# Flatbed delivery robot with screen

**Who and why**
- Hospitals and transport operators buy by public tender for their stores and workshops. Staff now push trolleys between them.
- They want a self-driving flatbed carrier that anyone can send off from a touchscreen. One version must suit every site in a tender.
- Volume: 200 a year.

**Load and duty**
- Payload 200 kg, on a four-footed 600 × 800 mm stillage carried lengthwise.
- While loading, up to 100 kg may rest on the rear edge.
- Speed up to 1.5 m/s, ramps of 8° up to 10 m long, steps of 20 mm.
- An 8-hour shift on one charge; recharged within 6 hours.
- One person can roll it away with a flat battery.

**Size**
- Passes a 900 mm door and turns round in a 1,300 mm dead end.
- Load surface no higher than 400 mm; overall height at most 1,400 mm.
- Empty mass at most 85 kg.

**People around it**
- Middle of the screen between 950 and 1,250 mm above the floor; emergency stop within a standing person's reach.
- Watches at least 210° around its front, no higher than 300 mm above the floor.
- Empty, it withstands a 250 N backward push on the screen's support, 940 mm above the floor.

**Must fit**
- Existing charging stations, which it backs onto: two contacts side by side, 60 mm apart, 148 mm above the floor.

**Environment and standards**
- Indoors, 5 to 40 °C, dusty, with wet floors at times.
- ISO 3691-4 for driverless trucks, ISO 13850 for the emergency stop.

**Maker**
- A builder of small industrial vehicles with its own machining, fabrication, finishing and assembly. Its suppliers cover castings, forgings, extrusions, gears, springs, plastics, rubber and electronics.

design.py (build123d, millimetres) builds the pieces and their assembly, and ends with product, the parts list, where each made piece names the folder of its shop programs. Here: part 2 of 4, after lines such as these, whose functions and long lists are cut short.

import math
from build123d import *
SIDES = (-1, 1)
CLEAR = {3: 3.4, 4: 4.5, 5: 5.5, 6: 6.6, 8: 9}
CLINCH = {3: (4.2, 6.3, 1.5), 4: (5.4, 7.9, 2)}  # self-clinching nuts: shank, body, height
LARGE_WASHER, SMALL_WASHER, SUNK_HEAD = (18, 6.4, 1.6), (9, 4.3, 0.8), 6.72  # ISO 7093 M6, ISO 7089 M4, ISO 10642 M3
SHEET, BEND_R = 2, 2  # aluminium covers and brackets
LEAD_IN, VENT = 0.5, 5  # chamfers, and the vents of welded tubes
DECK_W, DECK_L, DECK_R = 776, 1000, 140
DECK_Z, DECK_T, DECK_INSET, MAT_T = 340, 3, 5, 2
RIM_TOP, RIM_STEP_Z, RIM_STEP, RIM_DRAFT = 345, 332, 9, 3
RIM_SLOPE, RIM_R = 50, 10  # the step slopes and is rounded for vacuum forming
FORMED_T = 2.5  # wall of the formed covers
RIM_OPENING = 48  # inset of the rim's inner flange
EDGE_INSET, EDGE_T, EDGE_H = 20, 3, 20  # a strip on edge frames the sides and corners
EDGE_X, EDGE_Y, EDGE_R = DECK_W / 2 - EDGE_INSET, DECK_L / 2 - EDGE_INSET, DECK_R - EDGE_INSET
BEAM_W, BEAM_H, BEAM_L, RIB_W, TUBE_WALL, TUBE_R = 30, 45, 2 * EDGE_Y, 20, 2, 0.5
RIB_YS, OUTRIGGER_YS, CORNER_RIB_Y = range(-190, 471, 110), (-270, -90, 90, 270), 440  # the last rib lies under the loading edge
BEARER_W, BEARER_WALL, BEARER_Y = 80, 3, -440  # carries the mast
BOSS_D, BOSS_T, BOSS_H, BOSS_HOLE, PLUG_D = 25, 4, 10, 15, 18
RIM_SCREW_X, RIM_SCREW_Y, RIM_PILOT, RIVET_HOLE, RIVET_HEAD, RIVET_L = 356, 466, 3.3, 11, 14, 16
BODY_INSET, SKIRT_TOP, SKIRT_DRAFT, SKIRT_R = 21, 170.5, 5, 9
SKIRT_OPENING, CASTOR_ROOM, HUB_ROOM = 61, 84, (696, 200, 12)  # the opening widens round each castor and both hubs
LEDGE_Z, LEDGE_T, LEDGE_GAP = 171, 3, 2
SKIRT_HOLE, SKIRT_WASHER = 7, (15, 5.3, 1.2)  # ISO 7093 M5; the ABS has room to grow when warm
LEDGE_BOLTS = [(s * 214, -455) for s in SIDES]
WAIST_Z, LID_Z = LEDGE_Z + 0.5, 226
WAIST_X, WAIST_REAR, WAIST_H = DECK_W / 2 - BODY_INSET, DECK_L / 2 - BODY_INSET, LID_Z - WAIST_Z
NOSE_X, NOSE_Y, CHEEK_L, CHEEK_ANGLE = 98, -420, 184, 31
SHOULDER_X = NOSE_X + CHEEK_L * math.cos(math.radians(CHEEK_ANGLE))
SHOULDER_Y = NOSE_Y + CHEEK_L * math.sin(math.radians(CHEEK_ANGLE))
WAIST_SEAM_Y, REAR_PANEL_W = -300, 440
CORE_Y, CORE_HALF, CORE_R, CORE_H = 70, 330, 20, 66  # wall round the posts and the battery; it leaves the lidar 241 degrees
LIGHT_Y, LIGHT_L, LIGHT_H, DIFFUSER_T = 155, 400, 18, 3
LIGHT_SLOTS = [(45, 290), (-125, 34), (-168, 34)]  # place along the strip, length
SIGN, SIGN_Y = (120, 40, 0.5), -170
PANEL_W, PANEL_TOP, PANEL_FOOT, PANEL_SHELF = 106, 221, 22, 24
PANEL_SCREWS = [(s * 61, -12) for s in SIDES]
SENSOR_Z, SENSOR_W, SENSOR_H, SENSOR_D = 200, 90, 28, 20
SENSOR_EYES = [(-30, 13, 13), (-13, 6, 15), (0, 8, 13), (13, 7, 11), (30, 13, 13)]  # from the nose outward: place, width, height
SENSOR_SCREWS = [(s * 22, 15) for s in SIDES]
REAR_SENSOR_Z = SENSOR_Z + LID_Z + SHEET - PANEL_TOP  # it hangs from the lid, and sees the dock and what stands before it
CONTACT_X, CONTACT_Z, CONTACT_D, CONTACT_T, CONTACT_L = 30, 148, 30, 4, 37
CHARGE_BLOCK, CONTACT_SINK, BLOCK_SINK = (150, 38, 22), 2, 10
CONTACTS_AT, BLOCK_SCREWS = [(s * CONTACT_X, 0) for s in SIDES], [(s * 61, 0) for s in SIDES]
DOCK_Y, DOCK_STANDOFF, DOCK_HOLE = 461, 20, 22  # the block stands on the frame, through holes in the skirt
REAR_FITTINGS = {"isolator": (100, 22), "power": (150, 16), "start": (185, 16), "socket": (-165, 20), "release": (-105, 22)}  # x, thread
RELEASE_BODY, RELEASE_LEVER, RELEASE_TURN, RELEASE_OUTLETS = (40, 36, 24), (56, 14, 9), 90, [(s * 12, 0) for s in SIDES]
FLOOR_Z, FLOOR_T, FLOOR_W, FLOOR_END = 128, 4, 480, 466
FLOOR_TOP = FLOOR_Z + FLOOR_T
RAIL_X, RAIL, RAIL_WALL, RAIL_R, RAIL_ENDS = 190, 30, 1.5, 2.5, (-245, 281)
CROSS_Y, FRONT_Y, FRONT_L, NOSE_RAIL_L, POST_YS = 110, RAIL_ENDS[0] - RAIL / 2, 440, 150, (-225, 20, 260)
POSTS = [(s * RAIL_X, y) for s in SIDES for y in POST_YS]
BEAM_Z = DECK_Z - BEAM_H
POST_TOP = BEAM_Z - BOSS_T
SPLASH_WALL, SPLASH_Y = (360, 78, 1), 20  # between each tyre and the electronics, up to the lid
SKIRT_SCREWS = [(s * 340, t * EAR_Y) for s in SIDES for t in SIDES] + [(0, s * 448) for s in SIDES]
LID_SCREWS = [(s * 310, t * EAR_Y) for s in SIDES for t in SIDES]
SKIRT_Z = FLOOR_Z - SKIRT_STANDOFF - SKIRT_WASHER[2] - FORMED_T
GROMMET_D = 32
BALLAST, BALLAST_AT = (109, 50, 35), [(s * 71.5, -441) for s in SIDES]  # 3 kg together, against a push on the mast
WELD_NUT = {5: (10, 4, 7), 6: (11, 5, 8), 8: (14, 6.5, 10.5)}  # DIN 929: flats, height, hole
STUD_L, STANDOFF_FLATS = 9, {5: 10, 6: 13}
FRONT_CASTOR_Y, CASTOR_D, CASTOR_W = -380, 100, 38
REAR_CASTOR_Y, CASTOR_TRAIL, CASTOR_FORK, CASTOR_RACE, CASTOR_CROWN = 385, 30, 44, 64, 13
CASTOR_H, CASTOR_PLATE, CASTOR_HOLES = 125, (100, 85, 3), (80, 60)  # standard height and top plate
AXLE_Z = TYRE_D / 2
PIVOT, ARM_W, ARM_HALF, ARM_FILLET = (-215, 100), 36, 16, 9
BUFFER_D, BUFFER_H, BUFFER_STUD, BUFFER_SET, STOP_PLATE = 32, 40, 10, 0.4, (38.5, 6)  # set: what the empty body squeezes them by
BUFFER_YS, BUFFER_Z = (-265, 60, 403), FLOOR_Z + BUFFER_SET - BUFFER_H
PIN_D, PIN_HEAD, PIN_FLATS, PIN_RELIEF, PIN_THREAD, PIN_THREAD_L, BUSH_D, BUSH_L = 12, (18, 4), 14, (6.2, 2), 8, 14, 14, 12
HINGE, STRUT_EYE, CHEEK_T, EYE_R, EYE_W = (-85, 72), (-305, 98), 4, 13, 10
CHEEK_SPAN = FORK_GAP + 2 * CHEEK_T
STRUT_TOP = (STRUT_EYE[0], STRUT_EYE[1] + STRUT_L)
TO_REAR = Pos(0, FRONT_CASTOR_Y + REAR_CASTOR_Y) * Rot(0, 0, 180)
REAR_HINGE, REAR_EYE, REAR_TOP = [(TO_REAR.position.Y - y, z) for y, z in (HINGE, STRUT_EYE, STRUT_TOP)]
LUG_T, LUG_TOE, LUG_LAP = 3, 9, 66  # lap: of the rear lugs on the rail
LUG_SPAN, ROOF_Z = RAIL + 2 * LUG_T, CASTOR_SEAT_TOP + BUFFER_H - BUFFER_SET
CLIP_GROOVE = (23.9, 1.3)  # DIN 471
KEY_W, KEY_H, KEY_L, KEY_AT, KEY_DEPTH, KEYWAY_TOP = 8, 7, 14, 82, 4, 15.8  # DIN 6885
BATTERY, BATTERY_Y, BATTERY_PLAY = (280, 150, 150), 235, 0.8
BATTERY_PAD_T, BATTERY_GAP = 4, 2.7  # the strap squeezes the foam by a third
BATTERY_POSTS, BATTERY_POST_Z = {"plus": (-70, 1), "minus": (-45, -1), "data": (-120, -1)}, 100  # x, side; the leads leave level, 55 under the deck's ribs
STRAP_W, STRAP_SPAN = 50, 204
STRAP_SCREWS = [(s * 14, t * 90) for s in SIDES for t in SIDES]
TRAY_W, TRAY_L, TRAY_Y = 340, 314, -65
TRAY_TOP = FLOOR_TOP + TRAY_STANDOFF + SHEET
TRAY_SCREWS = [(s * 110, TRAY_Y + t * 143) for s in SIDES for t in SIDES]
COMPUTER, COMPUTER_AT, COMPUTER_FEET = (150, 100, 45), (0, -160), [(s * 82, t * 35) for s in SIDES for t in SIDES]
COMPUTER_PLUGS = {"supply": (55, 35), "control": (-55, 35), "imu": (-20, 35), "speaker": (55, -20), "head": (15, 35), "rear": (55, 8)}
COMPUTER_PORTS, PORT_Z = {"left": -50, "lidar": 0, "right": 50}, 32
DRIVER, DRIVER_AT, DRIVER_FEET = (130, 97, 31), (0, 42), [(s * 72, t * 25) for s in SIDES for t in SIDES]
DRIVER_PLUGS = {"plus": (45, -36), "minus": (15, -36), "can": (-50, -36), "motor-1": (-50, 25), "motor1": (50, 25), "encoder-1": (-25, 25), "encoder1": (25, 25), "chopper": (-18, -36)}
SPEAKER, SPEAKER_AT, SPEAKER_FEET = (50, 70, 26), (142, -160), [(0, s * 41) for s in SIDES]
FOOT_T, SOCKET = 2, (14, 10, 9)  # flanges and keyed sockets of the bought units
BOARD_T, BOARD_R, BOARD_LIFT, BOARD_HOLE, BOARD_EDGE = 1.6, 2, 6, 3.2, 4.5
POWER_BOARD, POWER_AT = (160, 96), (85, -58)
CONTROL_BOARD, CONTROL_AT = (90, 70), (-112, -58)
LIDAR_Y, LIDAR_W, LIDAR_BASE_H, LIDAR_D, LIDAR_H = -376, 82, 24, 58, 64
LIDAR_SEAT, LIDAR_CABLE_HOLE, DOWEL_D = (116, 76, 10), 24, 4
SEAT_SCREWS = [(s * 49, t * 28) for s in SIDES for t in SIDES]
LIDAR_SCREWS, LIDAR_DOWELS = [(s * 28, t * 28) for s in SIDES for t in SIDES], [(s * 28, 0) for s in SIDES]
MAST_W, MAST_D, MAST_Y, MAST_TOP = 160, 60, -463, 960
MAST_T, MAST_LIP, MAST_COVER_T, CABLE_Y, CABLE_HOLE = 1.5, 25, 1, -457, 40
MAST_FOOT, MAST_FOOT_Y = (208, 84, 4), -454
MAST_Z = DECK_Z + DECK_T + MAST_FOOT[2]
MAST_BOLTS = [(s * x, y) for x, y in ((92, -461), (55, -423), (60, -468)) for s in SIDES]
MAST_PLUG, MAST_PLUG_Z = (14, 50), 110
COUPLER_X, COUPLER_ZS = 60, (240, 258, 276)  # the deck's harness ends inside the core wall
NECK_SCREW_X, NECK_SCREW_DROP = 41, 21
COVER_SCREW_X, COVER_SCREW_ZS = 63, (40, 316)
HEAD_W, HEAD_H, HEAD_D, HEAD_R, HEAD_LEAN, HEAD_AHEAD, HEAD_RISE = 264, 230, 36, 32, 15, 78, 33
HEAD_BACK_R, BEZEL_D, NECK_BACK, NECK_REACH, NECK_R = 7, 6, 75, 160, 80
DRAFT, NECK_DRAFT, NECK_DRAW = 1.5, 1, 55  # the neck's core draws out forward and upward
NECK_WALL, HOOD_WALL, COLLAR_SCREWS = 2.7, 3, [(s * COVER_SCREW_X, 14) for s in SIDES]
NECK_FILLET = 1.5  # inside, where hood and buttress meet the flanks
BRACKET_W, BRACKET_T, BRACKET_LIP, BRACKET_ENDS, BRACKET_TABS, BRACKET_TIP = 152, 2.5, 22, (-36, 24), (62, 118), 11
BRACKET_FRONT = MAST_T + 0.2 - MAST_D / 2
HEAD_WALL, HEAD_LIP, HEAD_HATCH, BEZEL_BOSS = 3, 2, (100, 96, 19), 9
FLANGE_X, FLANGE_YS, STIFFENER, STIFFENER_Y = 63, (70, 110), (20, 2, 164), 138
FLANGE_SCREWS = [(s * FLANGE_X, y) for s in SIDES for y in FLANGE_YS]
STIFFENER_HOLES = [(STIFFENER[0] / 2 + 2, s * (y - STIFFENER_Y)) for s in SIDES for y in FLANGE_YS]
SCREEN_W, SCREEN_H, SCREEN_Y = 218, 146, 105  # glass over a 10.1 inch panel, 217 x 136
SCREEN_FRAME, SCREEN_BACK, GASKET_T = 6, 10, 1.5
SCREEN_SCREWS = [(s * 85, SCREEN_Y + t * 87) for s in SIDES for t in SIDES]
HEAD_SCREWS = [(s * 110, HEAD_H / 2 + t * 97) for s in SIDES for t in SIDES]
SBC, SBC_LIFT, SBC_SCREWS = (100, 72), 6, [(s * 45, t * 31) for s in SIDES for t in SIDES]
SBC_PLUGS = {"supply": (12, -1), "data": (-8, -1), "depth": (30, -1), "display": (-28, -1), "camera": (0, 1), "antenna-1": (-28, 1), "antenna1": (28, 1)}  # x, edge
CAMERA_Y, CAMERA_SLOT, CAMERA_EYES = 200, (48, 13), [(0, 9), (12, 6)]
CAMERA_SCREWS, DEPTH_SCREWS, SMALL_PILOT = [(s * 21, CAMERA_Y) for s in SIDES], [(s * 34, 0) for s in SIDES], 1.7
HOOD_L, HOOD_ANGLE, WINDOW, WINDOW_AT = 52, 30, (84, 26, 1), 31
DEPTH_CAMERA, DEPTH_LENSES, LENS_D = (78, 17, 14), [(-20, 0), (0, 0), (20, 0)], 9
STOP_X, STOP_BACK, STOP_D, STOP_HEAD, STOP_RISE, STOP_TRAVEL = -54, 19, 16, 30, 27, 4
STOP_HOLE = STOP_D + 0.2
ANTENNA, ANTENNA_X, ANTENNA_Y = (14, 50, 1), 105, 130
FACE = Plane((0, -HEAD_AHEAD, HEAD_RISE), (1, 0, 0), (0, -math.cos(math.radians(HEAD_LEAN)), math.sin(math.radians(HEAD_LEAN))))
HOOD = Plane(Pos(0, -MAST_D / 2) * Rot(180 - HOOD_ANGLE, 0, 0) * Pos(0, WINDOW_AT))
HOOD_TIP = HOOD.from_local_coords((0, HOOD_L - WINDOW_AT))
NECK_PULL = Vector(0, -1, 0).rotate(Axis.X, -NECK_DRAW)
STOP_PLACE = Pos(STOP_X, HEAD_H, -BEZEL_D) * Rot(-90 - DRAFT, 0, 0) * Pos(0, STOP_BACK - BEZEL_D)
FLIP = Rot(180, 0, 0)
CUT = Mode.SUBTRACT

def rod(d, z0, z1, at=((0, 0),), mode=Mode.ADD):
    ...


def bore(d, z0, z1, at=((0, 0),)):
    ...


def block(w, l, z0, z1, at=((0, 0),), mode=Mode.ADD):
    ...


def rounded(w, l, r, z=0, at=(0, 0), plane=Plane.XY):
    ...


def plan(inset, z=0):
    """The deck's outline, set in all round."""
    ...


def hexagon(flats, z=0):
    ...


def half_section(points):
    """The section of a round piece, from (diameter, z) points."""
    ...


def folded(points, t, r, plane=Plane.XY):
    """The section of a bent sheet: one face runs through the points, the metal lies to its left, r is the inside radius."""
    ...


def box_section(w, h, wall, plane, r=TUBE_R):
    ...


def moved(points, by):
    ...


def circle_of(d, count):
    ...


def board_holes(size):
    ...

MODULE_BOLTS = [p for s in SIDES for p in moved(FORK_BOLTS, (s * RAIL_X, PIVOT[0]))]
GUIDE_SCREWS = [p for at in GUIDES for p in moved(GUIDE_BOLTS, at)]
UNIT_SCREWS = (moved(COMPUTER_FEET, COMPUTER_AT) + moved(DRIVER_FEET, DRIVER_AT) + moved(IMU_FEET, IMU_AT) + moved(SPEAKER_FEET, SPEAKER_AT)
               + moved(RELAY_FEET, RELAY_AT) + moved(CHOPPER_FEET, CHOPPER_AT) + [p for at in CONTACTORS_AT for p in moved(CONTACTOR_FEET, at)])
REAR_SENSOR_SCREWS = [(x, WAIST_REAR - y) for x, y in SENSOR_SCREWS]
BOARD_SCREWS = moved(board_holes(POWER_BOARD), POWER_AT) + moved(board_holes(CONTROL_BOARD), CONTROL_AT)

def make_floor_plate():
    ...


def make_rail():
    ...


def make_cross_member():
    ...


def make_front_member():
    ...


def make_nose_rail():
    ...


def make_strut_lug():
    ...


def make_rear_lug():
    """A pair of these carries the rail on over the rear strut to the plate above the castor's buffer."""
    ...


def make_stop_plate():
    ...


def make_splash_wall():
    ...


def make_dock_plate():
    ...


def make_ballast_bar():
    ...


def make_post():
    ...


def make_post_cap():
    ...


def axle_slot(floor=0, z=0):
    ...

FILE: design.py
def make_castor_fork():
    axle = Plane.YZ.shift_origin((0, CASTOR_TRAIL, CASTOR_D / 2 - CASTOR_H))
    half = CASTOR_FORK / 2 + 2.5
    with BuildPart() as fork:
        extrude(folded([(half, -CASTOR_H), (half, -CASTOR_CROWN), (-half, -CASTOR_CROWN), (-half, -CASTOR_H)], 2.5, 3.5, Plane.XZ), CASTOR_D, both=True)
        with BuildSketch(Plane.YZ) as side:
            Polygon((-CASTOR_RACE / 2, -CASTOR_CROWN), (-CASTOR_RACE / 2, -CASTOR_CROWN - 10), (CASTOR_TRAIL - 6, axle.origin.Z - 13), (CASTOR_TRAIL + 18, axle.origin.Z - 13), (CASTOR_RACE / 2, -CASTOR_CROWN), align=None)
            fillet(side.vertices().group_by(Axis.Y)[0], 12)
        extrude(amount=CASTOR_D, both=True, mode=Mode.INTERSECT)
        revolve(half_section([(0, -CASTOR_CROWN), (CASTOR_RACE - 1, -CASTOR_CROWN), (59, -8), (0, -8)]), Axis.Z)
        bore(12.2, -CASTOR_CROWN - 3, 0)
        with Locations(axle):
            rod(10, -half, half)
            for s in SIDES:
                rod(16, s * half, s * (half + 5))
    return fork.part


def make_castor_wheel():
    with BuildPart() as wheel:
        rod(CASTOR_D, -CASTOR_W / 2, CASTOR_W / 2)
        fillet(wheel.edges().filter_by(GeomType.CIRCLE), 4)
        for s in SIDES:
            bore(CASTOR_D - 30, s * 7, s * CASTOR_W / 2)
        rod(26, 0.2 - CASTOR_FORK / 2, CASTOR_FORK / 2 - 0.2)
        bore(10.2, -CASTOR_FORK / 2, CASTOR_FORK / 2)
    return wheel.part


# Skirt, ledge and waist

def tub(inset, z0, z1, draft, r):
    """A drafted solid whose top has the deck's outline, set in, and whose lower edge is rounded."""
    with BuildPart() as body:
        extrude(plan(inset, z1), z0 - z1, taper=draft)
        fillet(body.edges().group_by(Axis.Z)[0], r)
    return body.part


def skirt_body(wall=0, over=0):
    return tub(BODY_INSET + wall - over * math.tan(math.radians(SKIRT_DRAFT)), wall, SKIRT_TOP - SKIRT_Z + over, SKIRT_DRAFT, SKIRT_R - wall)


def skirt_opening():
    with BuildSketch() as opening:
        add(plan(SKIRT_OPENING))
        with GridLocations(2 * RAIL_X, REAR_CASTOR_Y - FRONT_CASTOR_Y, 2, 2):
            Circle(CASTOR_ROOM)
        RectangleRounded(*HUB_ROOM)
    return opening.sketch


CHARGE_PLANE = Plane(Pos(0, DOCK_Y + DOCK_STANDOFF, CONTACT_Z - SKIRT_Z) * Rot(-90, 0, 0))


def make_skirt():
    with BuildPart() as skirt:
        add(skirt_body())
        add(skirt_body(FORMED_T, 1), mode=CUT)
        extrude(skirt_opening(), SKIRT_R, mode=CUT)
        bore(SKIRT_HOLE, 0, FORMED_T, SKIRT_SCREWS)
        with Locations(CHARGE_PLANE):
            bore(DOCK_HOLE, -DOCK_STANDOFF, 0, CONTACTS_AT + BLOCK_SCREWS)
    return skirt.part


def waist_line(gap=0):
    """The waist's front from left to right, or a line that runs ahead of it by gap."""
    shift = gap * math.tan(math.radians(CHEEK_ANGLE / 2))
    right = [(NOSE_X + shift, NOSE_Y - gap), (SHOULDER_X + shift, SHOULDER_Y - gap), (WAIST_X + gap, SHOULDER_Y - gap)]
    return [(-x, y) for x, y in right[::-1]] + right


def cheek(s):
    """The middle of a cheek's outer face: x along it, y into the body."""
    return Pos(s * (NOSE_X + SHOULDER_X) / 2, (NOSE_Y + SHOULDER_Y) / 2) * Rot(0, 0, s * CHEEK_ANGLE)


def make_ledge():
    with BuildPart() as ledge:
        with BuildSketch():
            add(plan(BODY_INSET))
            Polygon(*waist_line(LEDGE_GAP), (DECK_W, DECK_L), (-DECK_W, DECK_L), align=None, mode=CUT)
        extrude(amount=LEDGE_T)
        bore(CLEAR[6], 0, LEDGE_T, LEDGE_BOLTS)
        with Locations(*map(cheek, SIDES)):
            bore(CLEAR[3], 0, LEDGE_T, PANEL_SCREWS)
    return ledge.part


def make_waist_front():
    with BuildPart() as wall:
        extrude(folded([(-WAIST_X, WAIST_SEAM_Y), *waist_line(), (WAIST_X, WAIST_SEAM_Y)], SHEET, BEND_R), WAIST_H)
        with Locations(*map(cheek, SIDES)):
            block(PANEL_W + 2, 4 * SHEET, 0, PANEL_TOP + 1 - WAIST_Z, mode=CUT)
    return wall.part


def make_waist_side():
    with BuildPart() as wall:
        extrude(folded([(WAIST_X, WAIST_SEAM_Y), (WAIST_X, WAIST_REAR), (REAR_PANEL_W / 2, WAIST_REAR)], SHEET, DECK_R - BODY_INSET - SHEET), WAIST_H / 2, both=True)
        with BuildSketch(Plane.YZ.offset(WAIST_X)):
            for y, length in LIGHT_SLOTS:
                with Locations((LIGHT_Y + y, 0)):
                    SlotOverall(length, LIGHT_H)
        extrude(amount=-SHEET, mode=CUT)
    return wall.part


def sensor_eyes(plane, s=1):
    with BuildSketch(plane) as eyes:
        for x, w, h in SENSOR_EYES:
            with Locations((s * x, 0)):
                Circle(w / 2) if w == h else SlotOverall(h, w, rotation=90)
    return eyes.sketch


def make_rear_panel():
    with BuildPart() as panel:
        block(REAR_PANEL_W, WAIST_H, -SHEET, 0)
        for x, d in REAR_FITTINGS.values():
            bore(d + 0.3, -SHEET, 0, [(x, 0)])
        extrude(sensor_eyes(Plane.XY.shift_origin((0, WAIST_Z + WAIST_H / 2 - REAR_SENSOR_Z, 0))), -SHEET, mode=CUT)
    return panel.part


CORE_X = RAIL_X + CORE_R


def make_waist_lid():
    with BuildPart() as lid:
        with BuildSketch() as outline:
            Polygon(*waist_line(), (WAIST_X, WAIST_REAR), (-WAIST_X, WAIST_REAR), align=None)
            fillet([v for v in outline.vertices() if v.Y < 0], BEND_R + SHEET)
            fillet(outline.vertices().group_by(Axis.Y)[-1], DECK_R - BODY_INSET)
            with Locations((0, CORE_Y)):
                RectangleRounded(2 * (CORE_X - SHEET), 2 * (CORE_HALF - SHEET), CORE_R - SHEET, mode=CUT)
            with Locations((0, LIDAR_Y - 10)):
                RectangleRounded(LIDAR_W + 2, LIDAR_W + 22, 5, mode=CUT)
        extrude(amount=SHEET)
        bore(CLEAR[5], 0, SHEET, LID_SCREWS)
        bore(CLEAR[3], 0, SHEET, REAR_SENSOR_SCREWS)
    return lid.part


def make_core_wall():
    with BuildPart() as wall:
        extrude(folded([(0, -CORE_HALF), (CORE_X, -CORE_HALF), (CORE_X, CORE_HALF), (0, CORE_HALF)], SHEET, CORE_R - SHEET), CORE_H)
        with BuildSketch(Plane.YZ.offset(CORE_X)):
            with Locations(*[(s * CORE_HALF / 2, CORE_H / 2) for s in SIDES]):
                with GridLocations(14, 0, 8, 1):
                    SlotOverall(36, 5, rotation=90)  # vents
        extrude(amount=-SHEET, mode=CUT)
    return wall.part


def make_sensor_panel(s):
    """The right panel for s = 1, its mirror image for s = -1; z = 0 is the ledge's underside."""
    top = PANEL_TOP - LEDGE_Z
    with BuildPart() as panel:
        extrude(folded([(PANEL_SHELF, top), (0, top), (0, 0), (-PANEL_FOOT, 0)], SHEET, BEND_R, Plane.YZ), PANEL_W / 2, both=True)
        extrude(rounded(2 * PANEL_SCREWS[1][0] + 14, PANEL_FOOT - 4, 3, 0, (0, -PANEL_FOOT / 2 - 2)), -SHEET)
        bore(CLINCH[3][0], -SHEET, 0, PANEL_SCREWS)
        bore(CLEAR[3], top - SHEET, top, SENSOR_SCREWS)
        extrude(sensor_eyes(Plane.XZ.shift_origin((0, 0, SENSOR_Z - LEDGE_Z)), s), -SHEET, mode=CUT)
    return panel.part


def make_left_sensor_panel():
    return make_sensor_panel(-1)


def make_right_sensor_panel():
    return make_sensor_panel(1)


SENSOR_TOP = PANEL_TOP - SHEET - SENSOR_Z


def make_low_sensor():
    with BuildPart() as sensor:
        extrude(rounded(SENSOR_W, SENSOR_H, 6, -SHEET, plane=Plane.XZ), -SENSOR_D)
        rod(8, 0, SENSOR_TOP, SENSOR_SCREWS)
        bore(3, SENSOR_TOP - 8, SENSOR_TOP, SENSOR_SCREWS)
        block(12, 12, -4, 4, [(0, SHEET + SENSOR_D)])  # USB socket
    return sensor.part


def make_light_diffuser():
    with BuildPart() as diffuser:
        extrude(rounded(LIGHT_L, LIGHT_H + 14, 3), DIFFUSER_T)
    return diffuser.part


def make_light_bar():
    with BuildPart() as bar:
        block(LIGHT_L - 10, LIGHT_H, 0, 8)
    return bar.part


def make_edge_sign():
    with BuildPart() as sign:
        extrude(rounded(*SIGN[:2], 4), SIGN[2])
    return sign.part


def make_charging_block():
    w, h, t = CHARGE_BLOCK
    with BuildPart() as pad:
        extrude(rounded(w, h, 12), t)
        bore(CLEAR[6], 0, t, CONTACTS_AT + BLOCK_SCREWS)
        bore(CONTACT_D + 0.4, t - CONTACT_SINK, t, CONTACTS_AT)
        bore(LARGE_WASHER[0] + 1, t - BLOCK_SINK, t, BLOCK_SCREWS)
    return pad.part


def make_charging_contact():
    with BuildPart() as contact:
        rod(CONTACT_D, 0, CONTACT_T)
        rod(6, -CONTACT_L, 0)
        chamfer(contact.edges().group_by(Axis.Z)[0], 0.7)
    return contact.part


# Deck: one TIG weldment in aluminium, with a formed rim and a bonded mat

def make_deck_plate():
    with BuildPart() as plate:
        extrude(plan(DECK_INSET), DECK_T)
        bore(BOSS_HOLE, 0, DECK_T, POSTS)
        with Locations(*[(x, y, DECK_T) for x, y in MAST_BOLTS]):
            CounterSinkHole(RIVET_HOLE / 2, RIVET_HEAD / 2, DECK_T, 90)
        bore(CABLE_HOLE, 0, DECK_T, [(0, CABLE_Y)])
    return plate.part


def make_deck_beam():
    with BuildPart() as beam:
        extrude(box_section(BEAM_W, BEAM_H, TUBE_WALL, Plane.XZ), BEAM_L / 2, both=True)
        bore(BOSS_HOLE, -BEAM_H / 2, BEAM_H / 2, [(0, y) for y in POST_YS])
        bore(RIM_PILOT, -BEAM_H / 2, 0, [(0, s * RIM_SCREW_Y) for s in SIDES])
    return beam.part


def make_deck_rib():
    with BuildPart() as rib:
        extrude(box_section(RIB_W, BEAM_H, RAIL_WALL, Plane.YZ), RAIL_X - BEAM_W / 2, both=True)
        bore(VENT, -BEAM_H / 2, 0)
    return rib.part


OUTRIGGER_X = RAIL_X + BEAM_W / 2
OUTRIGGER_L = EDGE_X - OUTRIGGER_X
CORNER_ENDS = [(OUTRIGGER_L - EDGE_R + math.sqrt(EDGE_R ** 2 - (CORNER_RIB_Y + y - EDGE_Y + EDGE_R) ** 2), y) for y in (-RIB_W / 2, RIB_W / 2)]


def make_outrigger():
    with BuildPart() as rib:
        extrude(box_section(RIB_W, BEAM_H, RAIL_WALL, Plane.YZ), OUTRIGGER_L)
        bore(RIM_PILOT, -BEAM_H / 2, 0, [(RIM_SCREW_X - OUTRIGGER_X, 0)])
    return rib.part


def make_corner_rib():
    """A short outrigger, mitred to the edge strip's corner."""
    with BuildPart() as rib:
        extrude(box_section(RIB_W, BEAM_H, RAIL_WALL, Plane.YZ), OUTRIGGER_L)
        with BuildSketch():
            Polygon((0, -RIB_W / 2), *CORNER_ENDS, (0, RIB_W / 2), align=None)
        extrude(amount=BEAM_H, both=True, mode=Mode.INTERSECT)
    return rib.part


def make_edge_strip():
    with BuildPart() as strip:
        extrude(folded([(OUTRIGGER_X - BEAM_W, EDGE_Y), (EDGE_X, EDGE_Y), (EDGE_X, -EDGE_Y), (OUTRIGGER_X - BEAM_W, -EDGE_Y)], EDGE_T, EDGE_R), -EDGE_H, dir=(0, 0, 1))
    return strip.part


def make_mast_bearer():
    with BuildPart() as bearer:
        extrude(box_section(BEARER_W, BEAM_H, BEARER_WALL, Plane.YZ), RAIL_X - BEAM_W / 2, both=True)
        bore(RIVET_HOLE, 0, BEAM_H / 2, moved(MAST_BOLTS, (0, -BEARER_Y)))
        bore(GROMMET_D, 0, BEAM_H / 2, [(0, CABLE_Y - BEARER_Y)])
        with Locations(Plane.XZ):
            bore(GROMMET_D, -BEARER_W / 2, 0)
    return bearer.part


def make_deck_guard():
    """It closes the gap over the front of the core wall, and lets the head's cables through."""
    with BuildPart() as guard:
        block(2 * RAIL_X - BEAM_W, BEARER_WALL, -BEAM_H / 2, BEAM_H / 2)
        with Locations(Plane.XZ):
            bore(GROMMET_D, -BEARER_WALL, BEARER_WALL)
    return guard.part


def make_deck_boss():
    with BuildPart() as boss:
        rod(BOSS_D, 0, BOSS_T)
        rod(BOSS_HOLE - 0.2, 0, BOSS_H)
        chamfer(boss.edges().group_by(Axis.Z)[-1], LEAD_IN)
        bore(CLEAR[8], 0, BOSS_H)
    return boss.part


RIM_Z = BEAM_Z - FORMED_T


def rim_body(wall=0, over=0):
    """An upper band, a sloping step and a lower band that is set in."""
    draft, slope = math.radians(RIM_DRAFT), math.radians(RIM_SLOPE)
    top, drop = RIM_TOP - RIM_Z + over, RIM_STEP / math.tan(slope)
    step = RIM_STEP_Z - RIM_Z + wall * (math.sin(draft) + math.sin(slope)) / (1 + math.cos(slope - draft))
    inset = wall - over * math.tan(draft)
    with BuildPart() as body:
        for z1, z0, angle in ((top, step, RIM_DRAFT), (step, step - drop, RIM_SLOPE), (step - drop, wall, RIM_DRAFT)):
            extrude(plan(inset, z1), z0 - z1, taper=angle)
            inset += (z1 - z0) * math.tan(math.radians(angle))
        for z, r in ((step, RIM_R - wall), (step - drop, RIM_R + wall), (wall, RIM_R - wall)):
            fillet(body.edges().filter_by_position(Axis.Z, z - 0.1, z + 0.1), r)
    return body.part


def make_deck_rim():
    with BuildPart() as rim:
        add(rim_body())
        add(rim_body(FORMED_T, 1), mode=CUT)
        extrude(plan(RIM_OPENING), FORMED_T, mode=CUT)
        bore(CLEAR[5], 0, FORMED_T, RIM_SCREWS)
    return rim.part


RIM_SCREWS = [(s * x, t * y) for x, y in ((RIM_SCREW_X, OUTRIGGER_YS[-1]), (RAIL_X, RIM_SCREW_Y)) for s in SIDES for t in SIDES]


def make_mat():
    with BuildPart() as mat:
        extrude(plan(DECK_INSET - 1), MAT_T)
        extrude(rounded(MAST_FOOT[0] + 2, MAST_FOOT[1] + 22, 7, 0, (0, MAST_FOOT_Y - 10)), MAT_T, mode=CUT)
        bore(PLUG_D, 0, MAT_T, POSTS)  # flush plugs over the deck screws
    return mat.part


def make_deck_plug():
    with BuildPart() as plug:
        rod(PLUG_D, 0, MAT_T)
        rod(BOSS_HOLE + 0.8, -6, 0)  # drawn free
    return plug.part


# Battery and electronics

def make_battery():
    w, l, h = BATTERY
    with BuildPart() as battery:
        Box(w, l, h, align=(Align.CENTER, Align.CENTER, Align.MIN))
        fillet(battery.edges(), 4)
        block(SOCKET[0], 2 * SOCKET[2], BATTERY_POST_Z - 5, BATTERY_POST_Z + 5, [(x, side * l / 2) for x, side in BATTERY_POSTS.values()])
    return battery.part


def make_battery_tray():
    half = BATTERY[0] / 2 + SHEET + BATTERY_PLAY
    with BuildPart() as tray:
        extrude(folded([(-half, 28), (-half, 0), (half, 0), (half, 28)], SHEET, BEND_R, Plane.XZ), BATTERY[1] / 2, both=True)
        extrude(rounded(STRAP_W, STRAP_SPAN, 3), SHEET)
        bore(CLEAR[5], 0, SHEET, STRAP_SCREWS)
    return tray.part


def make_battery_pad():
    with BuildPart() as pad:
        extrude(rounded(BATTERY[0] - 10, BATTERY[1] - 10, 6), BATTERY_PAD_T)
        extrude(rounded(BATTERY[0] - 30, BATTERY[1] - 30, 6), BATTERY_PAD_T, mode=CUT)  # a frame, soft enough for the strap to squeeze
    return pad.part


def make_battery_strap():
    half, top = BATTERY[1] / 2 + BATTERY_PLAY, BATTERY[2] + BATTERY_GAP
    with BuildPart() as strap:
        extrude(folded([(-STRAP_SPAN / 2, 0), (-half, 0), (-half, top), (half, top), (half, 0), (STRAP_SPAN / 2, 0)], SHEET, BEND_R, Plane.YZ), STRAP_W / 2, both=True)
        bore(CLEAR[6], 0, SHEET, STRAP_SCREWS)  # a size up, for the scatter of four bends
    return strap.part


def make_electronics_tray():
    with BuildPart() as tray:
        extrude(rounded(TRAY_W, TRAY_L, 8, 0, (0, TRAY_Y)), -SHEET)
        bore(CLEAR[5], -SHEET, 0, TRAY_SCREWS)
        bore(CLINCH[4][0], -SHEET, 0, UNIT_SCREWS)
        bore(CLINCH[3][0], -SHEET, 0, BOARD_SCREWS)
    return tray.part


def cased_unit(size, feet, plugs, screw=4):
    """A bought unit: its case on a foot plate, with keyed sockets on top."""
    w, l, h = size
    with BuildPart() as unit:
        extrude(rounded(w, l, 3), h)
        extrude(rounded(max(w, 2 * feet[-1][0] + 12), max(l, 2 * feet[-1][1] + 12), 3), FOOT_T)
        bore(CLEAR[screw], 0, FOOT_T, feet)
        block(*SOCKET[:2], h, h + SOCKET[2], plugs)
        block(4, 2, h, h + SOCKET[2], moved(plugs, (0, SOCKET[1] / 2)))
    return unit.part


def make_computer():
    with BuildPart() as computer:
        add(cased_unit(COMPUTER, COMPUTER_FEET, COMPUTER_PLUGS.values()))
        block(2, 60, COMPUTER[2], COMPUTER[2] + 6, [(x, -14) for x in range(-64, 41, 8)])  # fins
        block(SOCKET[0], 12, PORT_Z - 5, PORT_Z + 5, [(x, -COMPUTER[1] / 2) for x in COMPUTER_PORTS.values()])
    return computer.part


def make_motor_driver():
    with BuildPart() as driver:
        add(cased_unit(DRIVER, DRIVER_FEET, DRIVER_PLUGS.values()))
        block(2, 36, DRIVER[2], DRIVER[2] + 6, [(x, -6) for x in range(-56, 57, 8)])  # fins
    return driver.part

def make_speaker():
    with BuildPart() as speaker:
        add(cased_unit(SPEAKER, SPEAKER_FEET, [(0, -27)]))
        bore(40, SPEAKER[2] - 3, SPEAKER[2], [(0, 8)])
    return speaker.part


def bare_board(size):
    with BuildPart() as board:
        extrude(rounded(*size, BOARD_R), BOARD_T)
        bore(BOARD_HOLE, 0, BOARD_T, board_holes(size))
    return board.part


def make_power_board():
    return bare_board(POWER_BOARD)


def make_control_board():
    return bare_board(CONTROL_BOARD)


def make_lidar_seat():
    w, l, t = LIDAR_SEAT
    with BuildPart() as seat:
        extrude(rounded(w, l, 8), -t)
        bore(CLEAR[5], -t, 0, SEAT_SCREWS)
        bore(CLEAR[4], -t, 0, LIDAR_SCREWS)
        bore(DOWEL_D, -t, 0, LIDAR_DOWELS)
        bore(LIDAR_CABLE_HOLE, -t, 0)
    return seat.part


def make_lidar():
    with BuildPart() as lidar:
        extrude(rounded(LIDAR_W, LIDAR_W, 5), LIDAR_BASE_H)
        chamfer(lidar.edges().group_by(Axis.Z)[-1], 4)
        rod(LIDAR_D, LIDAR_BASE_H, LIDAR_H)
        fillet(lidar.edges().group_by(Axis.Z)[-1], 4)
        bore(4, 0, 9, LIDAR_SCREWS)
        bore(DOWEL_D + 0.05, 0, 6, LIDAR_DOWELS)
        rod(12, -6, 0)  # M12 socket
    return lidar.part


# Mast and head

MAST_H, MAST_BACK = MAST_TOP - MAST_Z, MAST_D / 2 - MAST_COVER_T
NECK_SCREW_Z = MAST_H - NECK_SCREW_DROP
FRONT_SCREWS = [(s * NECK_SCREW_X, NECK_SCREW_Z) for s in SIDES]
BACK_SCREWS = [(s * COVER_SCREW_X, NECK_SCREW_Z) for s in SIDES]
LIP_SCREWS = [(s * COVER_SCREW_X, z) for z in COVER_SCREW_ZS for s in SIDES]


def make_mast():
    x, front = MAST_W / 2, -MAST_D / 2
    with BuildPart() as mast:
        extrude(folded([(MAST_LIP - x, MAST_BACK), (-x, MAST_BACK), (-x, front), (x, front), (x, MAST_BACK), (x - MAST_LIP, MAST_BACK)], MAST_T, BEND_R), MAST_H)
        with Locations(Plane.XZ):
            bore(CLEAR[4], 0, MAST_D, FRONT_SCREWS)
            bore(CLEAR[4], -MAST_D, 0, BACK_SCREWS)
            bore(CLINCH[4][0], -MAST_D, 0, LIP_SCREWS)
    return mast.part


def make_mast_foot():
    w, l, t = MAST_FOOT
    with BuildPart() as foot:
        extrude(rounded(w, l, 6), t)
        bore(CLEAR[8], 0, t, moved(MAST_BOLTS, (0, -MAST_FOOT_Y)))
        bore(CABLE_HOLE, 0, t, [(0, CABLE_Y - MAST_FOOT_Y)])
    return foot.part


def make_mast_cover():
    with BuildPart() as cover:
        extrude(rounded(MAST_W - 6, MAST_H - 5, 2, 0, (0, MAST_H / 2 + 2)), -MAST_COVER_T)
        bore(CLEAR[4], -MAST_COVER_T, 0, BACK_SCREWS + LIP_SCREWS)
    return cover.part


def head_outline(inset, depth, plane=Plane.XY):
    return rounded(HEAD_W - 2 * inset, HEAD_H - 2 * inset, HEAD_R - inset, -depth, (0, HEAD_H / 2), plane)


def head_body(wall=0):
    with BuildPart() as body:
        extrude(head_outline(wall, BEZEL_D), BEZEL_D + wall - HEAD_D, taper=DRAFT)
        fillet(body.edges().group_by(Axis.Z)[0], HEAD_BACK_R - wall)
    return body.part


def pillar(d, z0, z1, at, mode=Mode.ADD):
    """Drafted bosses or wells, d across at z0 and wider at z1."""
    with BuildSketch(Plane.XY.offset(z0)) as tips:
        with Locations(*at):
            Circle(d / 2)
    extrude(tips.sketch, z1 - z0, taper=-DRAFT, mode=mode)


def head_hollow():
    """The room inside the back shell, round its four screw towers."""
    with BuildPart() as hollow:
        add(head_body(HEAD_WALL))
        extrude(head_outline(HEAD_WALL / 2 - 0.1, BEZEL_D), -HEAD_LIP - 0.3, taper=DRAFT)  # rebate for the bezel's lip
        pillar(10.5, -BEZEL_BOSS, -HEAD_D, HEAD_SCREWS, CUT)
    return hollow.part


def head_hatch():  # for the cables and the depth camera
    with BuildPart() as hatch:
        extrude(rounded(HEAD_HATCH[0], 2 * HEAD_HATCH[1], 8, -HEAD_D), HEAD_HATCH[2], taper=3)
    return hatch.part


def head_shell():
    """The head's back as it is moulded."""
    with BuildPart() as back:
        add(head_body())
        add(head_hollow(), mode=CUT)
        pillar(7, -BEZEL_BOSS - HEAD_WALL, -HEAD_D, HEAD_SCREWS, CUT)
        bore(CLEAR[3], -BEZEL_BOSS, -HEAD_D, HEAD_SCREWS)
        bore(CLEAR[4], HEAD_WALL - HEAD_D, -HEAD_D, FLANGE_SCREWS)
        add(head_hatch(), mode=CUT)
    return back.part


def make_head_back():
    with BuildPart() as back:
        add(head_shell())
        with Locations(STOP_PLACE):
            bore(STOP_HOLE, -HEAD_WALL - 1, 1)  # 16 mm panel hole, IEC 60947-5-1
    return back.part


def neck_prism(side, wall=0):
    """A side outline between the neck's two drafted flanks."""
    with BuildPart() as body:
        extrude(side, MAST_W, both=True)
        for s in SIDES:
            split(bisect_by=Plane((s * (MAST_W / 2 - wall), 0, 0), z_dir=NECK_PULL * math.tan(math.radians(NECK_DRAFT)) - (s, 0, 0)))
    return body.part


def neck_outline(front, wall=0):
    """The given front, from the top down, and the buttress that rises behind the head."""
    top, rear = FACE.from_local_coords((0, NECK_REACH, -HEAD_D / 2)), MAST_D / 2 - wall
    lean = math.atan2(MAST_D / 2 - top.Y, top.Z - NECK_BACK)
    knee = (rear, NECK_BACK - wall * math.tan(lean / 2))
    with BuildSketch(Plane.YZ) as side:
        Polygon((rear, 0), knee, (top.Y - wall / math.cos(lean), top.Z), *front, align=None)
        fillet(side.vertices().sort_by_distance(knee)[0], NECK_R - wall)
    return side.sketch


def neck_hollow():
    slope, ramp = math.tan(math.radians(HOOD_ANGLE)), math.tan(math.radians(NECK_DRAW - 3))
    lip = FACE.from_local_coords((0, 0, -3.8))
    under = [HOOD_WALL / math.cos(math.radians(HOOD_ANGLE)) - (y + MAST_D / 2) * slope for y in (lip.Y, MAST_T - MAST_D / 2)]
    run = (lip.Z - under[0]) / (ramp - slope)
    front = [(lip.Y - run, lip.Z + run * ramp), (lip.Y + run, lip.Z - run * ramp), (MAST_T - MAST_D / 2, under[1]), (MAST_T - MAST_D / 2, 0)]
    with BuildPart() as hollow:
        add(neck_prism(neck_outline(front, NECK_WALL), NECK_WALL))
        fillet([e for e in hollow.edges() if abs(e.center().X) > 1 and e.center().Z > 1 and (e.center().Y > -MAST_D / 2 or e.center().Z < lip.Z + 1)], NECK_FILLET)
    return hollow.part


def window_outline(play=0, plane=Plane.XY):
    with BuildSketch(plane) as outline:
        RectangleRounded(WINDOW[0] + 2 * play, WINDOW[1] + 2 * play, 3 + play)
        with Locations((0, WINDOW[1] / 2 - 1)):
            Circle(4 + play)
    return outline.sketch


def head_room():
    """What the head takes out of the neck."""
    with BuildPart() as room:
        add(FACE * head_body())
        extrude(head_outline(-0.3, BEZEL_D, FACE), 20)
    return room.part


def neck_shell():
    """The camera hood and the buttress as they are moulded."""
    with BuildPart() as neck:
        add(neck_prism(neck_outline([(HOOD_TIP.Y, HOOD_TIP.Z + 16), (HOOD_TIP.Y, HOOD_TIP.Z), (-MAST_D / 2, 0)])))
        fillet([e for e in neck.edges() if abs(e.center().X) > 1 and e.center().Z > 1 and (e.center().Y > -MAST_D / 2 or e.center().Z < HOOD_TIP.Z)], 3)
        add(neck_hollow(), mode=CUT)
        add(head_room(), mode=CUT)
    return neck.part


def make_neck():
    with BuildPart() as neck:
        add(neck_shell())
        extrude(window_outline(0.3, HOOD), -WINDOW[2], mode=CUT)
        with Locations(HOOD.offset(-WINDOW[2])):
            bore(LENS_D + 1, 0, -HOOD_WALL, DEPTH_LENSES)
            with Locations(*DEPTH_SCREWS):
                CounterSinkHole(CLEAR[3] / 2, SUNK_HEAD / 2, HOOD_WALL, 90)
        with Locations(Plane.XZ):
            bore(CLEAR[4], 0, -MAST_D, COLLAR_SCREWS)
    return neck.part


def make_head_bracket():
    """A lipped channel whose cheeks rise as gussets, each with a tab that the head is screwed to."""
    front, back, x, t = BRACKET_FRONT, MAST_D / 2 - NECK_WALL, BRACKET_W / 2, BRACKET_T
    low, high, tip = (FACE.from_local_coords((0, v, -HEAD_D - w)) for v, w in ((BRACKET_TABS[0], 2 * t), (BRACKET_TABS[1], 2 * t), (BRACKET_TABS[1], BRACKET_TIP)))
    across = Plane(FACE.from_local_coords((0, BRACKET_TABS[0], -HEAD_D)), FACE.x_dir, FACE.y_dir)
    with BuildPart() as bracket:
        channel = [(BRACKET_LIP - x, back), (-x, back), (-x, front), (x, front), (x, back), (x - BRACKET_LIP, back)]
        extrude(folded(channel, t, t, Plane.XY.offset(BRACKET_ENDS[0])), BRACKET_ENDS[1] - BRACKET_ENDS[0])
        with BuildSketch(Plane.YZ.offset(-x), Plane.YZ.offset(x - t)):
            Polygon((low.Y, 0), (back - 3 * t, 0), (back - 3 * t, NECK_BACK + 5), *[(p.Y, p.Z) for p in (tip, high, low)], align=None)
        extrude(amount=t)
        for tab in ([(-x, 3 * t), (-x, 0), (BRACKET_LIP - x, 0)], [(x - BRACKET_LIP, 0), (x, 0), (x, 3 * t)]):
            extrude(folded(tab, t, t, across), BRACKET_TABS[1] - BRACKET_TABS[0])
        with Locations(FACE):
            bore(CLINCH[4][0], -HEAD_D, -HEAD_D - t, FLANGE_SCREWS)
        with Locations(Plane.XZ):
            bore(CLINCH[4][0], 0, MAST_D, moved(FRONT_SCREWS, (0, -MAST_H)))
            bore(CLINCH[4][0], 0, -MAST_D, moved(BACK_SCREWS, (0, -MAST_H)) + COLLAR_SCREWS)
    return bracket.part


def make_head_stiffener():
    """An angle that carries a push on the head's top down to the bracket; it is drilled at both ends, to serve either side."""
    leg, t, length = STIFFENER
    with BuildPart() as angle:
        with BuildSketch(Plane.XZ):
            Polygon((0, 0), (leg, 0), (leg, t), (t, t), (t, leg), (0, leg), align=None)
        extrude(amount=length / 2, both=True)
        bore(CLEAR[4], 0, t, STIFFENER_HOLES)
    return angle.part


def make_mast_plug():
    with BuildPart() as plug:
        rod(MAST_PLUG[0], 0, MAST_PLUG[1])
        block(MAST_PLUG[0], MAST_PLUG[0] / 2 + 2, 14, MAST_PLUG[1] - 14, [(0, -MAST_PLUG[0] / 4 - 1)])  # adhesive clip
    return plug.part


def make_head_bezel():
    with BuildPart() as bezel:
        extrude(head_outline(0, BEZEL_D), BEZEL_D, taper=DRAFT)
        fillet(bezel.edges().group_by(Axis.Z)[-1], 3.5)
        extrude(head_outline(HEAD_WALL / 2 + 0.1, BEZEL_D), -HEAD_LIP, taper=DRAFT)  # locating lip
        add(bezel_hollow(), mode=CUT)
        pillar(7.6, -BEZEL_BOSS, -HEAD_WALL, HEAD_SCREWS + SCREEN_SCREWS)
        bore(4, -HEAD_WALL, -BEZEL_BOSS, HEAD_SCREWS + SCREEN_SCREWS)
        pillar(5, -BEZEL_BOSS, -HEAD_WALL, CAMERA_SCREWS)
        bore(SMALL_PILOT, -HEAD_WALL, -BEZEL_BOSS, CAMERA_SCREWS)
        extrude(rounded(SCREEN_W + 1, SCREEN_H + 1, 3.5, 0, (0, SCREEN_Y)), -HEAD_WALL, taper=DRAFT, mode=CUT)
        with BuildSketch():
            with Locations((0, CAMERA_Y)):
                SlotOverall(*CAMERA_SLOT)
        extrude(amount=-0.8, mode=CUT)
        for x, d in CAMERA_EYES:
            bore(d + 0.5, 0, -HEAD_WALL, [(x, CAMERA_Y)])
    return bezel.part


def bezel_hollow():
    with BuildPart() as hollow:
        extrude(head_outline(HEAD_WALL, BEZEL_D + HEAD_LIP), BEZEL_D + HEAD_LIP - HEAD_WALL, taper=DRAFT)
        fillet(hollow.edges().group_by(Axis.Z)[-1], 1)
    return hollow.part


def make_screen_gasket():
    with BuildPart() as gasket:
        extrude(rounded(SCREEN_W + 2 * SCREEN_FRAME, SCREEN_H + 2 * SCREEN_FRAME, 3), -GASKET_T)
        extrude(rounded(SCREEN_W + 2, SCREEN_H + 2, 4), -GASKET_T, mode=CUT)
    return gasket.part


def make_touchscreen():
    ears = moved(SCREEN_SCREWS, (0, -SCREEN_Y))
    with BuildPart() as screen:
        extrude(rounded(SCREEN_W, SCREEN_H, 3), -SCREEN_BACK)
        block(SCREEN_W + 2 * SCREEN_FRAME, SCREEN_H + 2 * SCREEN_FRAME, -HEAD_WALL - 1, -SCREEN_BACK)
        block(12, 14, -BEZEL_BOSS, -SCREEN_BACK, ears)
        bore(CLEAR[3], -BEZEL_BOSS, -SCREEN_BACK, ears)
        rod(6, -SCREEN_BACK, -SCREEN_BACK - SBC_LIFT, SBC_SCREWS)
        bore(3, -SCREEN_BACK, -SCREEN_BACK - SBC_LIFT, SBC_SCREWS)
        block(SOCKET[0], 8, -SCREEN_BACK, -SCREEN_BACK - 6, [(SBC_PLUGS["display"][0], -70)])
    return screen.part


def make_screen_computer():
    with BuildPart() as computer:
        extrude(rounded(*SBC, 3), -BOARD_T)
        bore(BOARD_HOLE, 0, -BOARD_T, SBC_SCREWS)
        block(40, 34, -BOARD_T, -10)  # heat sink
        block(*SOCKET[:2], -BOARD_T, -9, [(x, edge * (SBC[1] - SOCKET[1]) / 2) for x, edge in SBC_PLUGS.values()])
    return computer.part


def make_face_camera():
    with BuildPart() as camera:
        block(CAMERA_SLOT[0], CAMERA_SLOT[1], -BEZEL_BOSS, -BEZEL_BOSS - BOARD_T)
        for x, d in CAMERA_EYES:
            rod(d, -1, -BEZEL_BOSS, [(x, 0)])
        bore(2.4, 0, -HEAD_D, moved(CAMERA_SCREWS, (0, -CAMERA_Y)))
        block(10, 8, -BEZEL_BOSS, -16)
    return camera.part


def make_depth_camera():
    w, h, d = DEPTH_CAMERA
    with BuildPart() as camera:
        extrude(rounded(w, h, 3, -HOOD_WALL), HOOD_WALL - d)
        rod(LENS_D, -WINDOW[2] - 0.5, -d, DEPTH_LENSES)
        bore(3, -HOOD_WALL, -HOOD_WALL - 7, DEPTH_SCREWS)
    return camera.part


def make_camera_window():
    with BuildPart() as window:
        extrude(window_outline(), -WINDOW[2])
    return window.part


def make_antenna():
    with BuildPart() as antenna:
        block(*ANTENNA[:2], 0, ANTENNA[2])
        block(4, 4, 0, 4, [(0, ANTENNA[1] / 2 - 2)])
    return antenna.part


def make_stop_body():
    with BuildPart() as body:
        rod(STOP_D + 4, 0, 5)
        fillet(body.edges().group_by(Axis.Z)[-1], 1.2)
        rod(STOP_D, -9.5, 0)
        bore(13.4, 0, 5)
    return body.part


def make_stop_head():
    with BuildPart() as head:
        revolve(half_section([(0, STOP_TRAVEL), (13.1, STOP_TRAVEL), (13.1, 9.5), (22, 9.5), (STOP_HEAD, 15), (STOP_HEAD, STOP_RISE), (0, STOP_RISE)]), Axis.Z)
        fillet(head.edges().filter_by(GeomType.CIRCLE).group_by(Axis.Z)[-1], 7)
    return head.part


def make_stop_contacts():
    with BuildPart() as contacts:
        extrude(rounded(20, 20, 2, -9.5), -6)
        block(8.5, 17.8, -15.5, -28, [(s * 4.4, 0) for s in SIDES])
        block(2.8, 0.5, -28, -34, [(s * 4.4, t * 6.6) for s in SIDES for t in SIDES])
    return contacts.part


def make_isolator():
    d = REAR_FITTINGS["isolator"][1]
    with BuildPart() as switch:
        extrude(rounded(44, 40, 6, -SHEET), -28)
        rod(d, -SHEET, 7)
        extrude(rounded(6, d - 2, 2, 7), 12)
        rod(8, -30, -36, [(s * 12, 0) for s in SIDES])
    return switch.part


def make_push_button():
    d = REAR_FITTINGS["start"][1]
    with BuildPart() as button:
        rod(d + 3, 0, 2)
        rod(d - 4, 0, 3)
        rod(d, -24, 0)
    return button.part


def make_release_body():
    with BuildPart() as body:
        extrude(rounded(*RELEASE_BODY[:2], 5, -SHEET), -RELEASE_BODY[2])
        rod(REAR_FITTINGS["release"][1], -SHEET, 7)
        bore(10.1, -14, 7)
    return body.part


def make_release_lever():
    l, w, t = RELEASE_LEVER
    with BuildPart() as lever:
        rod(10, -14, 10)
        extrude(rounded(l, w, 6, 10, ((l - w) / 2, 0)), t)
    return lever.part


def make_charge_socket():
    d = REAR_FITTINGS["socket"][1]
    with BuildPart() as socket:
        rod(d + 4, 0, 2)
        rod(d, -14, 8)
        bore(2.5, 0, 8, circle_of(8, 3))  # sunken contacts, as they are live from the battery
    return socket.part


# Standard parts

def make_ring(outer, inner, height):
    with BuildPart() as ring:
        rod(outer, 0, height)
        bore(inner, 0, height)
    return ring.part


def make_cap_screw(d, length):
    with BuildPart() as screw:
        rod({3: 5.5, 4: 7, 6: 10, 8: 13}[d], 0, d)
        rod(d, -length, 0)
        extrude(hexagon({3: 2.5, 4: 3, 6: 5, 8: 6}[d], d), -d / 2, mode=CUT)
    return screw.part


def make_button_screw(d, length):
    head, height = {3: 5.7, 4: 7.6, 5: 9.5, 6: 10.5, 8: 14}[d], 0.55 * d
    with BuildPart() as screw:
        rod(head, 0, height)
        fillet(screw.edges().group_by(Axis.Z)[-1], 0.8 * height)
        rod(d, -length, 0)
        extrude(hexagon({3: 2, 4: 2.5, 5: 3, 6: 4, 8: 5}[d], height), -0.6 * height, mode=CUT)
    return screw.part


def make_sunk_screw(d, length):
    with BuildPart() as screw:
        revolve(half_section([(0, 0), (SUNK_HEAD, 0), (d, (d - SUNK_HEAD) / 2), (d, -length), (0, -length)]), Axis.Z)
        extrude(hexagon(2), -1.1, mode=CUT)
    return screw.part


def make_tapping_screw(d, length):
    with BuildPart() as screw:
        rod(1.9 * d, 0, 0.8 * d)
        fillet(screw.edges().group_by(Axis.Z)[-1], 0.4 * d)
        revolve(half_section([(0, 0), (d, 0), (d, 0.8 * d - length), (0.2 * d, -length), (0, -length)]), Axis.Z)
    return screw.part


def make_nut(d, flats, height, collar=(0, 0)):
    """collar: the diameter and the top's height, from the nut's seat, of a nylon insert or, if negative, the diameter and depth of a pilot below it."""
    with BuildPart() as nut:
        extrude(hexagon(flats), height)
        if collar[0]:
            rod(collar[0], 0, collar[1])
        bore(d, -2 * height, 2 * height)
    return nut.part


def make_weld_nut(d):
    flats, height, hole = WELD_NUT[d]
    return make_nut(d, flats, height, (hole - 0.1, -0.8))


def make_clinch_nut(d):
    shank, body, height = CLINCH[d]
    with BuildPart() as nut:
        rod(body, 0, height)
        rod(shank, -0.9, 0)
        bore(d, -0.9, height)
    return nut.part


def make_standoff(d, length):
    with BuildPart() as standoff:
        extrude(hexagon(STANDOFF_FLATS[d]), length)
        rod(d, -STUD_L, 0)
        bore(d, length - 11, length)
    return standoff.part


def make_rivet_nut():
    with BuildPart() as nut:
        revolve(half_section([(8, 0), (8, -RIVET_L), (RIVET_HOLE, -RIVET_L), (RIVET_HOLE, (RIVET_HOLE - RIVET_HEAD) / 2), (RIVET_HEAD, 0)]), Axis.Z)  # without the bulge that setting raises
    return nut.part


def make_cable_lug():
    with BuildPart() as lug:
        rod(12, 0, 1)
        block(8, 5, 0, 1, [(4, 0)])
        block(3, 5, 0, 10, [(8, 0)])
        bore(6.4, 0, 1)
    return lug.part


def make_insert(d, length):
    with BuildPart() as insert:
        rod(d + 1, -length, 0)
        bore(d, -length, 0)
    return insert.part


def make_key():
    with BuildPart() as key:
        extrude(axle_slot(), KEY_H)
    return key.part


def make_dowel():
    with BuildPart() as dowel:
        rod(DOWEL_D, 0, 12)
        chamfer(dowel.edges().filter_by(GeomType.CIRCLE), 0.4)
    return dowel.part


def make_bush():
    with BuildPart() as bush:
        rod(20, 0, 1)
        rod(BUSH_D, 1 - BUSH_L, 0)
        bore(PIN_D, -BUSH_L, 1)
    return bush.part


def make_buffer():
    with BuildPart() as buffer:
        rod(BUFFER_D, 0, BUFFER_H)
        rod(8, -BUFFER_STUD, 0)
    return buffer.part


def make_lead_grommet():
    with BuildPart() as grommet:
        rod(CLEAR[6], -12, 0)
        rod(CLEAR[6] + 3, 0, 1.5)
        bore(4.5, -12, 1.5)
    return grommet.part


def make_rail_plug():
    with BuildPart() as plug:
        extrude(rounded(RAIL, RAIL, RAIL_R), 4)
        extrude(rounded(RAIL - 2 * RAIL_WALL, RAIL - 2 * RAIL_WALL, RAIL_R), -12)  # springy ribs, drawn as the tube squeezes them
        extrude(rounded(RAIL - 8, RAIL - 8, 1), -12, mode=CUT)
    return plug.part


def make_circlip():
    with BuildPart() as clip:
        rod(30, 0, 1.2)
        block(8, 9, 0, 1.2, [(13, 0)])  # lugs
        bore(CLIP_GROOVE[0], 0, 1.2)
        block(10, 1, 0, 1.2, [(13, 0)], CUT)
        bore(2, 0, 1.2, [(14.5, s * 2.5) for s in SIDES])
    return clip.part


def make_grommet():
    with BuildPart() as grommet:
        rod(GROMMET_D, 0, BEARER_WALL)
        rod(GROMMET_D + 2, -2, 0)
        rod(GROMMET_D + 5, BEARER_WALL, BEARER_WALL + 2)
        bore(GROMMET_D - 6, -2, BEARER_WALL + 2)
    return grommet.part


# Places

def spots(points, z, turn=Location()):
    return [Pos(x, y, z) * turn for x, y in points]


def across(points, x=0):
    """Places at (y, z) points on both sides, x inboard of the rail's middle, with their z axis pointing inboard."""
    return [Pos(s * (RAIL_X - x), y, z) * Rot(0, -s * 90, 0) for s in SIDES for y, z in points]


ARMS = [Pos(s * RAIL_X, 0) for s in SIDES]
HUBS = [Location(Plane((s * (RAIL_X + ARM_W / 2), 0, AXLE_Z), (0, 0, 1), (s, 0, 0))) for s in SIDES]
CASTOR_ARMS = ARMS + [place * TO_REAR for place in ARMS]
HINGE_PINS = across([HINGE, STRUT_EYE], -CHEEK_SPAN / 2) + across([REAR_HINGE, REAR_EYE], -CHEEK_SPAN / 2)
STRUT_PINS = [place * FLIP for top in (STRUT_TOP, REAR_TOP) for place in across([top], LUG_SPAN / 2)]
LUG_PLACES = [place * Pos(s * (RAIL + LUG_T) / 2, 0) for place in ARMS for s in SIDES]
STRUTS = [place * Pos(0, *STRUT_EYE) for place in CASTOR_ARMS]
RAIL_MID = FLOOR_TOP + RAIL / 2
ARM_PLATES = [place * Pos(0, BUFFER_YS[0], BUFFER_Z) for place in CASTOR_ARMS]
ROOF_PLATES = [place * Pos(0, BUFFER_YS[2], ROOF_Z) * FLIP for place in ARMS]
CHEEKS = [cheek(s) for s in SIDES]
WAIST_MID = WAIST_Z + WAIST_H / 2
LIGHTS = [Location(Plane((s * (WAIST_X - SHEET), LIGHT_Y, WAIST_MID), (0, 1, 0), (-s, 0, 0))) for s in SIDES]
SIGNS = [Location(Plane((s * WAIST_X, SIGN_Y, WAIST_MID), (0, 1, 0), (s, 0, 0))) for s in SIDES]
REAR = Pos(0, WAIST_REAR, WAIST_MID) * Rot(-90, 0, 0)
FITTING = {name: REAR * Pos(x, 0) for name, (x, d) in REAR_FITTINGS.items()}
CHARGER = Pos(0, 0, SKIRT_Z) * Location(CHARGE_PLANE)
CONTACTS, DOCK_PLATE = [CHARGER * Pos(*p) for p in CONTACTS_AT], CHARGER * Pos(0, 0, -DOCK_STANDOFF)
CONTACT_LUGS = [place * FLIP * Pos(0, 0, LARGE_WASHER[2] + 5.2) * Rot(0, 0, 90) for place in CONTACTS]
SENSORS = [place * Pos(0, 0, SENSOR_Z) for place in CHEEKS] + [Pos(0, WAIST_REAR, REAR_SENSOR_Z) * Rot(0, 0, 180)]
COUPLERS = [Pos(COUPLER_X, CORE_Y - CORE_HALF + SHEET + MAST_PLUG[0] / 2 + 2, z) * Rot(0, 90, 0) for z in COUPLER_ZS]
MAST_FRONT, MAST_REAR = (Pos(0, MAST_Y + y, MAST_Z) * Rot(90, 0, 0) for y in (-MAST_D / 2, MAST_BACK))
MAST_PLUGS = [Pos(k * (MAST_PLUG[0] + 10), MAST_Y - MAST_D / 2 + MAST_T + MAST_PLUG[0] / 2 + 2, MAST_Z + MAST_PLUG_Z) for k in (-1, 0, 1)]
NECK = Pos(0, MAST_Y, MAST_TOP)
HEAD, CHIN = NECK * Location(FACE), NECK * Location(HOOD)
NECK_REAR = NECK * Pos(0, MAST_D / 2) * Rot(90, 0, 0)
BRACKET_NUTS = ([MAST_FRONT * p for p in spots(FRONT_SCREWS, -BRACKET_FRONT - MAST_D / 2 - BRACKET_T, FLIP)] + [HEAD * p for p in spots(FLANGE_SCREWS, -HEAD_D - BRACKET_T, FLIP)]
                + [NECK_REAR * p for p in spots(moved(BACK_SCREWS, (0, -MAST_H)) + COLLAR_SCREWS, NECK_WALL + BRACKET_T)])
STOP = HEAD * STOP_PLACE
SBC_PLACE = HEAD * Pos(0, SCREEN_Y, -SCREEN_BACK - SBC_LIFT)
BEAM_MID, BOARD_Z = BEAM_Z + BEAM_H / 2, TRAY_TOP + BOARD_LIFT
GUARD_Y = CORE_Y - CORE_HALF + SHEET / 2

if __name__ == "__main__":
    def each(piece, places):
        return [place * piece for place in places]

    def on(bases, places):
        return [base * place for base in bases for place in places]

    assembly = Compound(children=[
        Pos(0, 0, FLOOR_Z) * make_floor_plate(),  # Floor plate-1
        *each(make_rail(), [Pos(s * RAIL_X, 0, RAIL_MID) for s in SIDES]),  # Rail
        Pos(0, CROSS_Y, RAIL_MID) * make_cross_member(),  # Cross member-1
        Pos(0, FRONT_Y, RAIL_MID) * make_front_member(),  # Front member-1
        Pos(0, FRONT_Y - RAIL / 2, RAIL_MID) * make_nose_rail(),  # Nose rail-1
        *each(make_strut_lug(), LUG_PLACES),  # Strut lug
        *each(make_rear_lug(), LUG_PLACES),  # Rear lug
        *each(make_stop_plate(), ARM_PLATES + ROOF_PLATES),  # Stop plate
        *each(make_splash_wall(), on(across([(SPLASH_Y, LID_Z - 1 - SPLASH_WALL[1] / 2)], -RAIL / 2 - SPLASH_WALL[2]), [Rot(0, 0, 90)])),  # Splash wall
        DOCK_PLATE * make_dock_plate(),  # Dock plate-1
        *each(make_ballast_bar(), spots(BALLAST_AT, FLOOR_TOP)),  # Ballast bar
        *each(make_post(), spots(POSTS, FLOOR_TOP + RAIL)),  # Post
        *each(make_post_cap(), spots(POSTS, POST_TOP)),  # Post cap
        *each(make_weld_nut(8), spots(MODULE_BOLTS, FLOOR_TOP)),  # Frame nut
        *each(make_weld_nut(6), spots(GUIDE_SCREWS, FLOOR_TOP)),  # Guide nut
        *each(make_weld_nut(6), on([DOCK_PLATE], spots(BLOCK_SCREWS, -FLOOR_T, FLIP))),  # Dock nut
        *each(make_weld_nut(5), spots(SKIRT_SCREWS, FLOOR_TOP)),  # Skirt nut
